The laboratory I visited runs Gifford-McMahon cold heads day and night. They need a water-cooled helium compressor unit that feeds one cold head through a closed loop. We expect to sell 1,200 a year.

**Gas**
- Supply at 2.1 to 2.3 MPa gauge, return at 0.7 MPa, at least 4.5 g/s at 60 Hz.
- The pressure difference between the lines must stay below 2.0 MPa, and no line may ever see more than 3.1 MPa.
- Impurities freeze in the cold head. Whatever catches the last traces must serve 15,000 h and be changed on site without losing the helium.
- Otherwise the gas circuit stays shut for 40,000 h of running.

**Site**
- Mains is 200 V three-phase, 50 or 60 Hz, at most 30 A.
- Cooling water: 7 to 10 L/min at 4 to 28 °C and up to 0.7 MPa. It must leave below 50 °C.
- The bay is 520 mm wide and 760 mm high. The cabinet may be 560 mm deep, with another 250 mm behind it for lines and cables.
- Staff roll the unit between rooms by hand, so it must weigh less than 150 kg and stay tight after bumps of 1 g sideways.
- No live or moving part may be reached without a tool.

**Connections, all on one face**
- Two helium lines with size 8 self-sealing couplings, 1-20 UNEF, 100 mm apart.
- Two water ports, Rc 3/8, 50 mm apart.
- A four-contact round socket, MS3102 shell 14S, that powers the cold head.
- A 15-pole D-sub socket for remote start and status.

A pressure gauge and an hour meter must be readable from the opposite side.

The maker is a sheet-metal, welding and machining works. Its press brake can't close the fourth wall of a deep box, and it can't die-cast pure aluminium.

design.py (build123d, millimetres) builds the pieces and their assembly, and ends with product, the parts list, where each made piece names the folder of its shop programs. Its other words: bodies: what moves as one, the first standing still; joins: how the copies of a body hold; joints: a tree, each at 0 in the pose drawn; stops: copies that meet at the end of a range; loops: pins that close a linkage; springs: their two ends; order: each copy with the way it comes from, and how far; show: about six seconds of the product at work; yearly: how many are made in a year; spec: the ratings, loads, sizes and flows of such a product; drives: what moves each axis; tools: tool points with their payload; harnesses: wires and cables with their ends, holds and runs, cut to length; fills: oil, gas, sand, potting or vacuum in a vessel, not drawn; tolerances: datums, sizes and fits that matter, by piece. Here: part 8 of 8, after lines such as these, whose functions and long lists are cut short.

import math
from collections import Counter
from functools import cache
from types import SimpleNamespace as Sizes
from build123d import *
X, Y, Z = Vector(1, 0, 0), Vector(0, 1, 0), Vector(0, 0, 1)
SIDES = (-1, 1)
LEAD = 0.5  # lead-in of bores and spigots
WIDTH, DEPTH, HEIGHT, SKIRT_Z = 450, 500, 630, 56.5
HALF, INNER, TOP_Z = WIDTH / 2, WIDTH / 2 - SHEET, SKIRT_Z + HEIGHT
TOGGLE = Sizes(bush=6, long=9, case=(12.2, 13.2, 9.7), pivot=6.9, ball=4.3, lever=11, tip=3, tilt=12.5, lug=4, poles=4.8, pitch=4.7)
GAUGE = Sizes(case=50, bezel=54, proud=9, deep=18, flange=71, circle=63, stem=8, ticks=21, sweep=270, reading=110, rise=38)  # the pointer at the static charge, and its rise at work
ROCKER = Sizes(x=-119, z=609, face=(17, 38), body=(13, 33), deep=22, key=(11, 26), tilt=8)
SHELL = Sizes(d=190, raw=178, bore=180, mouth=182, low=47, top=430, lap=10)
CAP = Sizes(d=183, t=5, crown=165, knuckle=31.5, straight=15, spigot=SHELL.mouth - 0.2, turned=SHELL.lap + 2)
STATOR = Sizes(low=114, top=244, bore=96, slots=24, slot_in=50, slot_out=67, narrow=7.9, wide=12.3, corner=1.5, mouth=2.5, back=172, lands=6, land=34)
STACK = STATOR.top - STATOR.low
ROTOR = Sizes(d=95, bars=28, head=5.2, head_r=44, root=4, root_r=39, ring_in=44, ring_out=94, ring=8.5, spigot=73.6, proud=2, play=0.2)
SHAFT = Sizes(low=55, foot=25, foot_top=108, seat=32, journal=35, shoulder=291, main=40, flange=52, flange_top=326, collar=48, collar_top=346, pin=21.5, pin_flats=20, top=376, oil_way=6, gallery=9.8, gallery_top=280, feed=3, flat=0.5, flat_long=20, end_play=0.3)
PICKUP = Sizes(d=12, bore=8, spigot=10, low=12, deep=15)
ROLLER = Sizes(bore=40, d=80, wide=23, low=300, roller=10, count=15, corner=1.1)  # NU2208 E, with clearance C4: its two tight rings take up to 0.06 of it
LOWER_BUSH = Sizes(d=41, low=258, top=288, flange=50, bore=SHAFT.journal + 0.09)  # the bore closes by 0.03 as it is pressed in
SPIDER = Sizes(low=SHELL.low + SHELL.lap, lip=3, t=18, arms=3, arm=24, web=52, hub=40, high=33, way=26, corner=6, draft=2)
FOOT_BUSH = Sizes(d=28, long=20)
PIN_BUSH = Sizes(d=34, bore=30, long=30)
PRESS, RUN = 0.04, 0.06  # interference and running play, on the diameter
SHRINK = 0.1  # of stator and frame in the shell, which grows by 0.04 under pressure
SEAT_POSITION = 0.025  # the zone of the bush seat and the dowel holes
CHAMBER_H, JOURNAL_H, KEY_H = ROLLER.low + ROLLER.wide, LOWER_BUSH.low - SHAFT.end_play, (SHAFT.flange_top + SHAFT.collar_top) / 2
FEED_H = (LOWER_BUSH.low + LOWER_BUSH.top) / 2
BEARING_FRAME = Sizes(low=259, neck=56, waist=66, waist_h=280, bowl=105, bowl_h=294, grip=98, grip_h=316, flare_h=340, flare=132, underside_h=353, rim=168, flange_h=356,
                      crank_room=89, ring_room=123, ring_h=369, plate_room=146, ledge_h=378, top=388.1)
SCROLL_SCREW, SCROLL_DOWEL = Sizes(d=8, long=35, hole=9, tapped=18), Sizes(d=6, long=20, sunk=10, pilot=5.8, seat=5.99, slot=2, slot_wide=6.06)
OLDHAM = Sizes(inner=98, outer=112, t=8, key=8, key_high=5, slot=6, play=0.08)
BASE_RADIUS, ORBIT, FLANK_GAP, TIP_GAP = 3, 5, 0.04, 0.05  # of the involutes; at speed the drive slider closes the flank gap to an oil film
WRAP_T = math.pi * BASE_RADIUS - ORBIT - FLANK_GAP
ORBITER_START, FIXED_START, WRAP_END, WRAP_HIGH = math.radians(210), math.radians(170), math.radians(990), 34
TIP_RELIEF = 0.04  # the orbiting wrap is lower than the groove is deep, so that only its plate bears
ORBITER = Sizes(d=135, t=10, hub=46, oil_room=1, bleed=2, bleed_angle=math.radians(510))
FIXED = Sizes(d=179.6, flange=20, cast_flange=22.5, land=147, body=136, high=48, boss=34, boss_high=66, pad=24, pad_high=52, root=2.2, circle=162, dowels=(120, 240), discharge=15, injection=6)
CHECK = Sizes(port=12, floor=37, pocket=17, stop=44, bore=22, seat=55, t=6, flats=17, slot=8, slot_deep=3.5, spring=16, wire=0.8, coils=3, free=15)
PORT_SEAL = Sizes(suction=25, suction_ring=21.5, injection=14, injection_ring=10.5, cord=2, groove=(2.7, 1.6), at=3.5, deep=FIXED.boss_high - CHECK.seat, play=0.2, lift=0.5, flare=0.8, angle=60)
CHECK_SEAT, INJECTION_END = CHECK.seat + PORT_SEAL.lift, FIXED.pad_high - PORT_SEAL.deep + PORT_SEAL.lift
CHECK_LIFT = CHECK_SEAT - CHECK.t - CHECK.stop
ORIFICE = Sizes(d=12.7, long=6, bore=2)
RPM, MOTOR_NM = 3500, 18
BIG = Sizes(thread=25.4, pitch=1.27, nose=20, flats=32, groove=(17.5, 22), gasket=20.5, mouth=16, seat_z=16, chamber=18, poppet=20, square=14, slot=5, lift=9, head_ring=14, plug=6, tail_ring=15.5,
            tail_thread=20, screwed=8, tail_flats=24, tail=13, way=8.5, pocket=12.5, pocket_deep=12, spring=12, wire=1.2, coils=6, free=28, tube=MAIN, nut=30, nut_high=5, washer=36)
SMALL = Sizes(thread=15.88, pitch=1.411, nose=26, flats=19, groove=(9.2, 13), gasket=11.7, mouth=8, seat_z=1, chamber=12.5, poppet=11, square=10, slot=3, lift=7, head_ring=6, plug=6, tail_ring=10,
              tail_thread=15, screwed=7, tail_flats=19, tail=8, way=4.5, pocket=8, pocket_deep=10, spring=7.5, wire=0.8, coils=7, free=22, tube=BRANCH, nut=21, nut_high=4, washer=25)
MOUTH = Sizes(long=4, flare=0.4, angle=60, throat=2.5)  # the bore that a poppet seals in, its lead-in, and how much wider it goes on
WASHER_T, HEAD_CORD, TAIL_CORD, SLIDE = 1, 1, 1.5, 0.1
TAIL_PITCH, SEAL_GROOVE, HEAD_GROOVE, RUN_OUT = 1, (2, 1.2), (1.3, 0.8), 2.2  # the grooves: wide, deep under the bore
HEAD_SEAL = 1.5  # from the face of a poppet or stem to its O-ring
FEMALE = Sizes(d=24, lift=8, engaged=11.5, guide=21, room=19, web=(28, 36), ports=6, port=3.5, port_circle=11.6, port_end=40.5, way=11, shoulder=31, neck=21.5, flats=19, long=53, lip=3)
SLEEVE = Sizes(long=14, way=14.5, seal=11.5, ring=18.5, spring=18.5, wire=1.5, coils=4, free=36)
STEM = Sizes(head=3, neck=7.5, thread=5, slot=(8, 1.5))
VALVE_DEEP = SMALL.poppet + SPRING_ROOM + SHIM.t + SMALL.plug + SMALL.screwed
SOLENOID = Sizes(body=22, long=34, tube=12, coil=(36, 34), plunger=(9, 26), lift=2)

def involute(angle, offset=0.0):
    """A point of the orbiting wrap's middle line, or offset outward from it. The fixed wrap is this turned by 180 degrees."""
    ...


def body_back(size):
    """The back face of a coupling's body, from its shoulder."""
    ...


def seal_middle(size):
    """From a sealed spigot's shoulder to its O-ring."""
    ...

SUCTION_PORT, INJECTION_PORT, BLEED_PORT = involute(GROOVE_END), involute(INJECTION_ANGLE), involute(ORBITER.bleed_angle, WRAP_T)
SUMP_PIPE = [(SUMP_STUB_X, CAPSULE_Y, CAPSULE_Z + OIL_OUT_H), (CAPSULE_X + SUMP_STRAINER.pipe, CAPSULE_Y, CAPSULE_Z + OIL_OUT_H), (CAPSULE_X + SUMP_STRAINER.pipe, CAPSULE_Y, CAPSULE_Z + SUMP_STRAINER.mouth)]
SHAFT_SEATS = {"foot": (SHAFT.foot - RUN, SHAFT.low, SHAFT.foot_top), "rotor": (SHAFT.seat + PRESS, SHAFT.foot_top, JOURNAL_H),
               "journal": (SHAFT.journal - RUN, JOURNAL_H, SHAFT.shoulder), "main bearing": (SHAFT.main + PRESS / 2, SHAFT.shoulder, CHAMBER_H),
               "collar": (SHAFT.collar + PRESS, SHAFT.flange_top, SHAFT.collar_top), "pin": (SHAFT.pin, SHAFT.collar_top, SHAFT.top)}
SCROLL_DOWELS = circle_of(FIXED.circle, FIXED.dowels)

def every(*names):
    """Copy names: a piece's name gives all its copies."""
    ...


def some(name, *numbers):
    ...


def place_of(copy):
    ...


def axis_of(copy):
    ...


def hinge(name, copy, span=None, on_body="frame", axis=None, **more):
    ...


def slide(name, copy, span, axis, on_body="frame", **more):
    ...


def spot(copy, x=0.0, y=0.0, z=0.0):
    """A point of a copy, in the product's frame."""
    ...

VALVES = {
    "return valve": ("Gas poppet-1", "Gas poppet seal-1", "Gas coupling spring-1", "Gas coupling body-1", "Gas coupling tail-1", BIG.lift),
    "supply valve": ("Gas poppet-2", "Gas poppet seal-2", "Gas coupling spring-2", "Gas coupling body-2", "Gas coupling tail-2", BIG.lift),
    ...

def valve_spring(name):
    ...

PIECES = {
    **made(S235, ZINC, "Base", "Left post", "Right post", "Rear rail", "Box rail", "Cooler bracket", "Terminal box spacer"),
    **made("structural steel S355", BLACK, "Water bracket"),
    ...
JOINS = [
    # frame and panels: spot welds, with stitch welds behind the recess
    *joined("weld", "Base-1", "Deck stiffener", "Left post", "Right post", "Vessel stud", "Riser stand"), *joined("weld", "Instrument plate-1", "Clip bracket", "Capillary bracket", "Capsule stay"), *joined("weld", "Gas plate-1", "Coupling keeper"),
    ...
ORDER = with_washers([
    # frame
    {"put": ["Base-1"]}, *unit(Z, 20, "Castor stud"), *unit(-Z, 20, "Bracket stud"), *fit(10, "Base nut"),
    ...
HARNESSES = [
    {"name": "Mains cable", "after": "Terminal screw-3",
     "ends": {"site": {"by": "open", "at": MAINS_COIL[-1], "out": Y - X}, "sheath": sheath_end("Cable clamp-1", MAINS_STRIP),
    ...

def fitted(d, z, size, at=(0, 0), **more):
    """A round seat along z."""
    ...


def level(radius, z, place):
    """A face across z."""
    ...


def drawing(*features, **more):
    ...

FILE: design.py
def flanks(sign, z):
    """Profile of a surface, ISO 1101: both involutes of a wrap, held to their true form and place from the datums."""
    return [{"at": involute(WRAP_END - math.tau, side * WRAP_T / 2) * sign + Z * z, "zone": 2 * MILLED_PLACE, "ra": 0.8} for side in SIDES]


def wrap_level(z):
    """The orbiting wrap's tip, or the floor that it runs over."""
    return {"at": involute(WRAP_END - math.pi) + Z * z, "place": MILLED_PLACE, "ra": 0.8}


def sealing_bore(d, z, at=(0, 0), **more):
    """What an O-ring or a poppet slides in."""
    return fitted(d, z, "H8", at, ra=0.8, **more)


def gland(bore_d, groove, middle, land, play=SLIDE):
    """The floor of an O-ring's groove, and the land beside it."""
    return [fitted(bore_d - play, land, "h8", ra=1.6), fitted(bore_d - 2 * groove[1], middle, "h8", position=GLAND_POSITION, ra=0.8)]


def guide(size):
    return fitted(size.chamber - SLIDE, -size.poppet / 2, "h8", position=GLAND_POSITION, ra=1.6)


def spigot_gland(size):
    return gland(size.chamber, SEAL_GROOVE, seal_middle(size), size.screwed + 1)


def coupling_drawings(size, body, tail, valve):
    head = size.nose - size.seat_z
    return {body: drawing(sealing_bore(size.chamber, body_back(size) + seal_middle(size)), sealing_bore(size.mouth, size.nose - MOUTH.long / 2, position=GLAND_POSITION)),
            tail: drawing(*spigot_gland(size)), valve: drawing(*gland(size.mouth, HEAD_GROOVE, head - HEAD_SEAL, head - 2 * HEAD_SEAL), guide(size))}


# Poppets, sleeve and stem keep 0.10 to 0.17 of play, and the 1 mm cords 17 to 20% of squeeze (10 to 26 with the cord's own limits).
# The scrolls are gauged on a measuring machine. Flanks, throw, hub and both dowels (0.11) and the play of bush and roller bearing (0.1) take 0.21 of the drive slider's travel of 0.5;
# heights take 0.032 of the tip relief and 0.04 of the axial float of 0.1.
MILLED_PLACE, THROW_POSITION, MOTOR_POSITION, GLAND_POSITION, PORT_POSITION = 0.016, 0.02, 0.04, 0.03, 0.1
TOLERANCES = {
    "Capsule shell": drawing(fitted(SHELL.bore, STATOR.low + STACK / 2 - SHELL.low, "JS6"), fitted(SHELL.bore, BEARING_FRAME.ledge_h - SHELL.low, "JS6", position=SEAT_POSITION),
                             *[fitted(SHELL.mouth, z, "H9", position=PORT_POSITION) for z in (SHELL.lap / 2, SHELL.top - SHELL.low - SHELL.lap / 2)],
                             datums=[[0, SHELL.bore / 2 - 0.5, BEARING_FRAME.flange_h - SHELL.low], [SHELL.bore / 2, 0, STATOR.low - SHELL.low]]),
    "Bearing frame": drawing(fitted(SHELL.bore + SHRINK, BEARING_FRAME.ledge_h, "js6", position=SEAT_POSITION), fitted(ROLLER.d - PRESS, ROLLER.low + ROLLER.wide / 2, "JS7", ra=1.6),
                             fitted(LOWER_BUSH.d, FEED_H, "JS6", position=SEAT_POSITION),
                             *[fitted(SCROLL_DOWEL.seat, BEARING_FRAME.top - SCROLL_DOWEL.sunk / 2, "H6", at, position=SEAT_POSITION) for at in SCROLL_DOWELS],
                             level((BEARING_FRAME.ring_room + BEARING_FRAME.plate_room) / 4, BEARING_FRAME.ledge_h, 0.02),
                             *[{"at": [OLDHAM.inner / 2, side * OLDHAM.key / 2, BEARING_FRAME.ring_h - OLDHAM.slot / 2], "place": MILLED_PLACE} for side in SIDES],
                             datums=[[-FIXED.circle / 2, 0, BEARING_FRAME.top], [0, 0, ROLLER.low + ROLLER.wide / 2]]),

    "Fixed scroll": drawing(fitted(SCROLL_DOWEL.d, FIXED.flange / 2, "H7", SCROLL_DOWELS[0], position=SEAT_POSITION), wrap_level(WRAP_HIGH),
                            *[{"at": Vector(SCROLL_DOWELS[1]) + X * side * SCROLL_DOWEL.slot_wide / 2 + Z * SCROLL_DOWEL.sunk / 2, "place": 0.02} for side in SIDES],
                            sealing_bore(PORT_SEAL.suction, CHECK_SEAT + PORT_SEAL.at, (SUCTION_PORT.X, SUCTION_PORT.Y), position=PORT_POSITION),
                            sealing_bore(PORT_SEAL.injection, INJECTION_END + PORT_SEAL.at, (INJECTION_PORT.X, INJECTION_PORT.Y), position=PORT_POSITION),
                            datums=[[-FIXED.circle / 2, 0, 0], [*SCROLL_DOWELS[0], FIXED.flange / 2], Vector(SCROLL_DOWELS[1]) + X * SCROLL_DOWEL.slot_wide / 2 + Z * SCROLL_DOWEL.sunk / 2], profiles=flanks(-1, WRAP_HIGH / 2)),
    "Orbiting scroll": drawing(fitted(PIN_BUSH.d, -PIN_BUSH.long / 2, "H7", position=SEAT_POSITION),
                               wrap_level(ORBITER.t + WRAP_HIGH - TIP_RELIEF), {"at": [ORBITER.d / 2 - 5, 0, 0], "place": 0.02},
                               *[{"at": [side * OLDHAM.key / 2, OLDHAM.outer / 2, OLDHAM.slot / 2], "place": MILLED_PLACE} for side in SIDES],
                               datums=[[0, ORBITER.d / 2 - 1, ORBITER.t], [0, 0, -PIN_BUSH.long / 2]], profiles=flanks(1, ORBITER.t + WRAP_HIGH / 2)),
    "Oldham ring": drawing(*[{"at": along * (OLDHAM.inner + OLDHAM.outer) / 4 + across * side * (OLDHAM.key - OLDHAM.play) / 2 + Z * z, "place": MILLED_PLACE}
                             for along, across, z in ((X, Y, -OLDHAM.key_high / 2), (Y, X, OLDHAM.t + OLDHAM.slot / 2)) for side in SIDES]),
    "Crankshaft": drawing(*[fitted(d, (low + high) / 2, "js6", (ORBIT if name == "pin" else 0, 0), position=THROW_POSITION, ra=0.4) for name, (d, low, high) in SHAFT_SEATS.items()],
                          fitted(PICKUP.spigot, SHAFT.low + PICKUP.deep / 2, "JS7"), level(SHAFT.seat / 2 + 0.5, JOURNAL_H, 0.05),
                          datums=[[0, SHAFT.journal / 2 + 1, SHAFT.shoulder], [(SHAFT.main + PRESS / 2) / 2, 0, ROLLER.low + ROLLER.wide / 2]]),
    "Lower bush": drawing(fitted(LOWER_BUSH.d + PRESS, FEED_H - LOWER_BUSH.low, "js7"), fitted(LOWER_BUSH.bore, FEED_H - LOWER_BUSH.low, "H7", position=THROW_POSITION, ra=0.8),
                          level(LOWER_BUSH.d / 2 - 1.5, 0, 0.05), datums=[[0, LOWER_BUSH.d / 2, SHAFT.shoulder - LOWER_BUSH.low], [(LOWER_BUSH.d + PRESS) / 2, 0, FEED_H - LOWER_BUSH.low]]),
    "Foot bearing spider": drawing(fitted(SHELL.bore + SHRINK, SPIDER.t / 2, "js6", position=SEAT_POSITION), fitted(FOOT_BUSH.d, FOOT_BUSH.long / 2, "H7"),
                                   datums=[[SPIDER.web, 0, 0], [FOOT_BUSH.d / 2, 0, FOOT_BUSH.long / 2]]),
    "Stator core": drawing(fitted(SHELL.bore + SHRINK, STACK / 2, "js6", position=MOTOR_POSITION), fitted(STATOR.bore, STACK / 2, "H8")),
    "Rotor core": drawing(fitted(SHAFT.seat, STACK / 2, "JS6"), fitted(ROTOR.d, STACK / 2, "h7", position=SEAT_POSITION)),
    "Thrust sleeve": drawing(fitted(SHAFT.seat, (JOURNAL_H - STATOR.top) / 2, "JS6")),
    "Balance weight": drawing(fitted(SHAFT.collar, KEY_H - SHAFT.flange_top, "JS7")),
    "Oil pickup": drawing(fitted(PICKUP.spigot + PRESS, SHAFT.low - PICKUP.low + PICKUP.deep / 2, "js7")),
    "Drive slider": drawing(fitted(PIN_BUSH.bore - RUN, SHAFT.flat_long / 4, "js6", ra=0.4)),
    "Suction tube": drawing(*gland(PORT_SEAL.suction, PORT_SEAL.groove, PORT_SEAL.at, 2 * PORT_SEAL.at, PORT_SEAL.play)),
    "Injection tube": drawing(*gland(PORT_SEAL.injection, PORT_SEAL.groove, PORT_SEAL.at - PORT_SEAL.deep, -PORT_SEAL.at, PORT_SEAL.play)),
    **{name: drawing(fitted(CAP.spigot, CAP.turned / 2, "h9"), datums=[[0, CAP.spigot / 2 - 2, 0], [CAP.spigot / 2, 0, CAP.turned / 2]]) for name in ("Capsule bottom cap", "Capsule top cap")},
    **coupling_drawings(BIG, "Gas coupling body", "Gas coupling tail", "Gas poppet"),
    **coupling_drawings(SMALL, "Charge coupling body", "Charge coupling tail", "Small poppet"),
    "Female coupling body": drawing(sealing_bore(FEMALE.guide, SLEEVE.long / 2)),
    "Coupling sleeve": drawing(*gland(FEMALE.guide, SEAL_GROOVE, SLEEVE.seal, SLEEVE.long / 2), sealing_bore(BIG.mouth, STEM.head - 1, position=GLAND_POSITION)),
    "Coupling stem": drawing(*gland(BIG.mouth, HEAD_GROOVE, HEAD_SEAL - FEMALE.lift, STEM.head - FEMALE.lift - LEAD)),
    **{name: drawing(sealing_bore(SMALL.chamber, VALVE_DEEP - seal_middle(SMALL))) for name in ("Relief valve body", "Bypass valve body")},
    "Valve poppet": drawing(guide(SMALL)),
    "Valve plug": drawing(*spigot_gland(SMALL)),
    "together": [["Capsule shell", "Bearing frame"]],
}

product = {
    "name": "Water-cooled helium compressor unit for a cryocooler",
    "yearly": 1200,
    "pieces": PIECES,
    "bodies": {
        "frame": ["Base-1"],
        "crank": every("Crankshaft", "Drive slider", "Rotor core", "Rotor bar", "Rotor end ring", "Thrust sleeve", "Weight key", "Balance weight", "Trim weight", "Trim screw", "Oil pickup", "Main bearing inner ring"),
        "Oldham ring": every("Oldham ring"),
        "orbiting scroll": every("Orbiting scroll", "Crank pin bush"),
        "check valve": every("Check valve plate"),
        **{name: list(parts[:2]) for name, parts in VALVES.items()},
        "solenoid": every("Solenoid plunger"),
        "main switch": every("Main switch handle"),
        "cold head toggle": ["Toggle lever-1"],
        "remote toggle": ["Toggle lever-2"],
        "drive switch": every("Drive rocker"),
        "gauge": every("Gauge pointer"),
        **{f"castor {k + 1}": [copy] for k, copy in enumerate(every("Castor body"))},
        **{f"wheel {k + 1}": [copy] for k, copy in enumerate(every("Castor wheel"))},
    },
    "joins": JOINS,
    "joints": [
        hinge("crank", "Crankshaft-1"),
        slide("Oldham ring", "Oldham ring-1", [-2 * ORBIT, 0], X),
        slide("orbiting scroll", "Orbiting scroll-1", [-ORBIT, ORBIT], Y, "Oldham ring"),
        slide("check valve", "Check valve plate-1", [0, CHECK_LIFT], -Z),
        *[slide(name, parts[0], [0, parts[-1]], -axis_of(parts[0])) for name, parts in VALVES.items()],
        slide("solenoid", "Solenoid plunger-1", [0, SOLENOID.lift], -X),
        hinge("main switch", "Main switch handle-1", [0, 90], holds_by=["Main breaker-1", "Main switch handle-1"]),
        *[hinge(name, f"Toggle lever-{k}", span, axis=X, holds_by=[f"Toggle switch-{k}", f"Toggle lever-{k}"])
          for k, name, span in ((1, "cold head toggle", [0, 2 * TOGGLE.tilt]), (2, "remote toggle", [-2 * TOGGLE.tilt, 0]))],
        hinge("drive switch", "Drive rocker-1", [0, 2 * ROCKER.tilt], axis=X, holds_by=["Drive switch-1", "Drive rocker-1"]),
        hinge("gauge", "Gauge pointer-1", [-GAUGE.reading, GAUGE.sweep - GAUGE.reading], axis=-Y, holds_by="load"),
        *[hinge(f"castor {k + 1}", copy) for k, copy in enumerate(every("Castor body"))],
        *[hinge(f"wheel {k + 1}", copy, on_body=f"castor {k // 2 + 1}") for k, copy in enumerate(every("Castor wheel"))],
    ],
    "loops": [{"between": ["orbiting scroll", "crank"], "at": place_of("Crank pin bush-1").position + Z * PIN_BUSH.long / 2, "axis": Z}],
    "stops": [
        {"joint": "check valve", "at": 0, "between": ["Check valve plate-1", "Suction tube-1"]},
        {"joint": "check valve", "at": CHECK_LIFT, "between": ["Check valve plate-1", "Fixed scroll-1"]},
        *[{"joint": name, "at": at, "between": [poppet_copy, other]} for name, (poppet_copy, _, _, seat, stop, lift) in VALVES.items() for at, other in ((0, seat), (lift, stop))],
        *[{"joint": "solenoid", "at": at, "between": ["Solenoid plunger-1", "Solenoid valve-1"]} for at in (0, SOLENOID.lift)],
    ],
    "springs": [
        {"copy": "Check valve spring-1", "from": ["frame", place_of("Check valve spring-1").position], "to": ["check valve", place_of("Check valve plate-1").position - Z * CHECK.t]},
        *[valve_spring(name) for name in VALVES],
    ],
    "drives": [
        {"joint": "crank", "by": ["Stator core-1", "Rotor core-1"], "rated": MOTOR_NM, "peak": 2.5 * MOTOR_NM, "speed": RPM * 6, "brake": False},
        {"joint": "solenoid", "by": ["Solenoid valve-1", "Solenoid plunger-1"], "rated": 15, "peak": 20, "speed": 100, "brake": False},
    ],
    "tools": [{"on": "Orbiting scroll-1", "at": place_of("Orbiting scroll-1").position + Z * ORBITER.t, "payload_kg": 0}],  # it carries nothing: its load is gas and friction, 16.8 N m at the crank
    "fills": [{"in": "Capsule bottom cap-1", "of": "polyglycol oil", "litres": 2.4}],  # at work 0.9 is out in cooler, pipes, crank room and separator, and the sump stands at 82
    "harnesses": HARNESSES,
    "order": ORDER,
    "tolerances": TOLERANCES,
    "show": [
        {"move": {"main switch": 90}, "seconds": 0.4},
        {"move": {"main switch": 0, "remote toggle": -2 * TOGGLE.tilt, "return valve": BIG.lift, "supply valve": BIG.lift}, "seconds": 0.7},
        {"move": {"drive switch": 2 * ROCKER.tilt, "solenoid": SOLENOID.lift}, "seconds": 0.4},
        {"move": {"crank": -360, "check valve": CHECK_LIFT, "gauge": GAUGE.rise}, "seconds": 1},
        {"move": {"crank": -1620}, "seconds": 2.6, "steady": True},
        {"move": {"crank": -1800, "drive switch": 0, "solenoid": 0, "check valve": 0, "gauge": 0}, "seconds": 0.9},
    ],
    "spec": {
        "grams": 117000,
        "size": [WIDTH, None, TOP_Z],
        "volts": 200, "watts": 7500, "rpm": RPM, "bar": 23, "range_c": [4, 110], "meets": ["helium", "polyglycol oil", "water"],  # water meets only its ports, its pipes and the coolers
        "wetted": every("Capsule shell", "Fixed scroll", "Orbiting scroll", "Vessel shell", "Plate cooler", "Gas coupling body", "Water port"),
        "mates": [*[[copy, "1-20 UNEF"] for copy in some("Gas coupling body", 1, 2)], ["Charge coupling body-1", "5/8-18 UNF"], *[[copy, "G3/8"] for copy in every("Water port")]],
        "flows": [
            {"of": "water", "bar": 7, "in": spot("Water socket-1", z=40), "out": spot("Water plug-1", z=30), "bore": 7},
            {"of": "helium gas", "bar": 17, "in": spot("Gas coupling body-1", z=BIG.nose + 1), "out": spot("Check valve spring-1", z=-2), "open": {"return valve": BIG.lift, "check valve": CHECK_LIFT},
             "shut": {"return valve": 0}},
            {"of": "helium gas", "bar": 23, "in": spot("Fixed scroll-1", z=FIXED.high + 10), "out": spot("Gas coupling body-2", z=BIG.nose + 1), "open": {"supply valve": BIG.lift}, "shut": {"supply valve": 0}},
            {"of": "helium gas", "bar": 17, "in": spot("Charge coupling body-1", z=SMALL.nose + 1), "out": spot("Return tee-1"), "open": {"charge valve": SMALL.lift}, "shut": {"charge valve": 0}},
            {"of": "oil", "bar": 23, "in": Vector(SUMP_PIPE[-1]) + Z * 3, "out": spot("Injection tube-1", z=10), "bore": ORIFICE.bore},
        ],
        "loads": [{"in": copy, "bar": 27.5} for copy in every("Capsule shell", "Vessel shell")],
    },
}
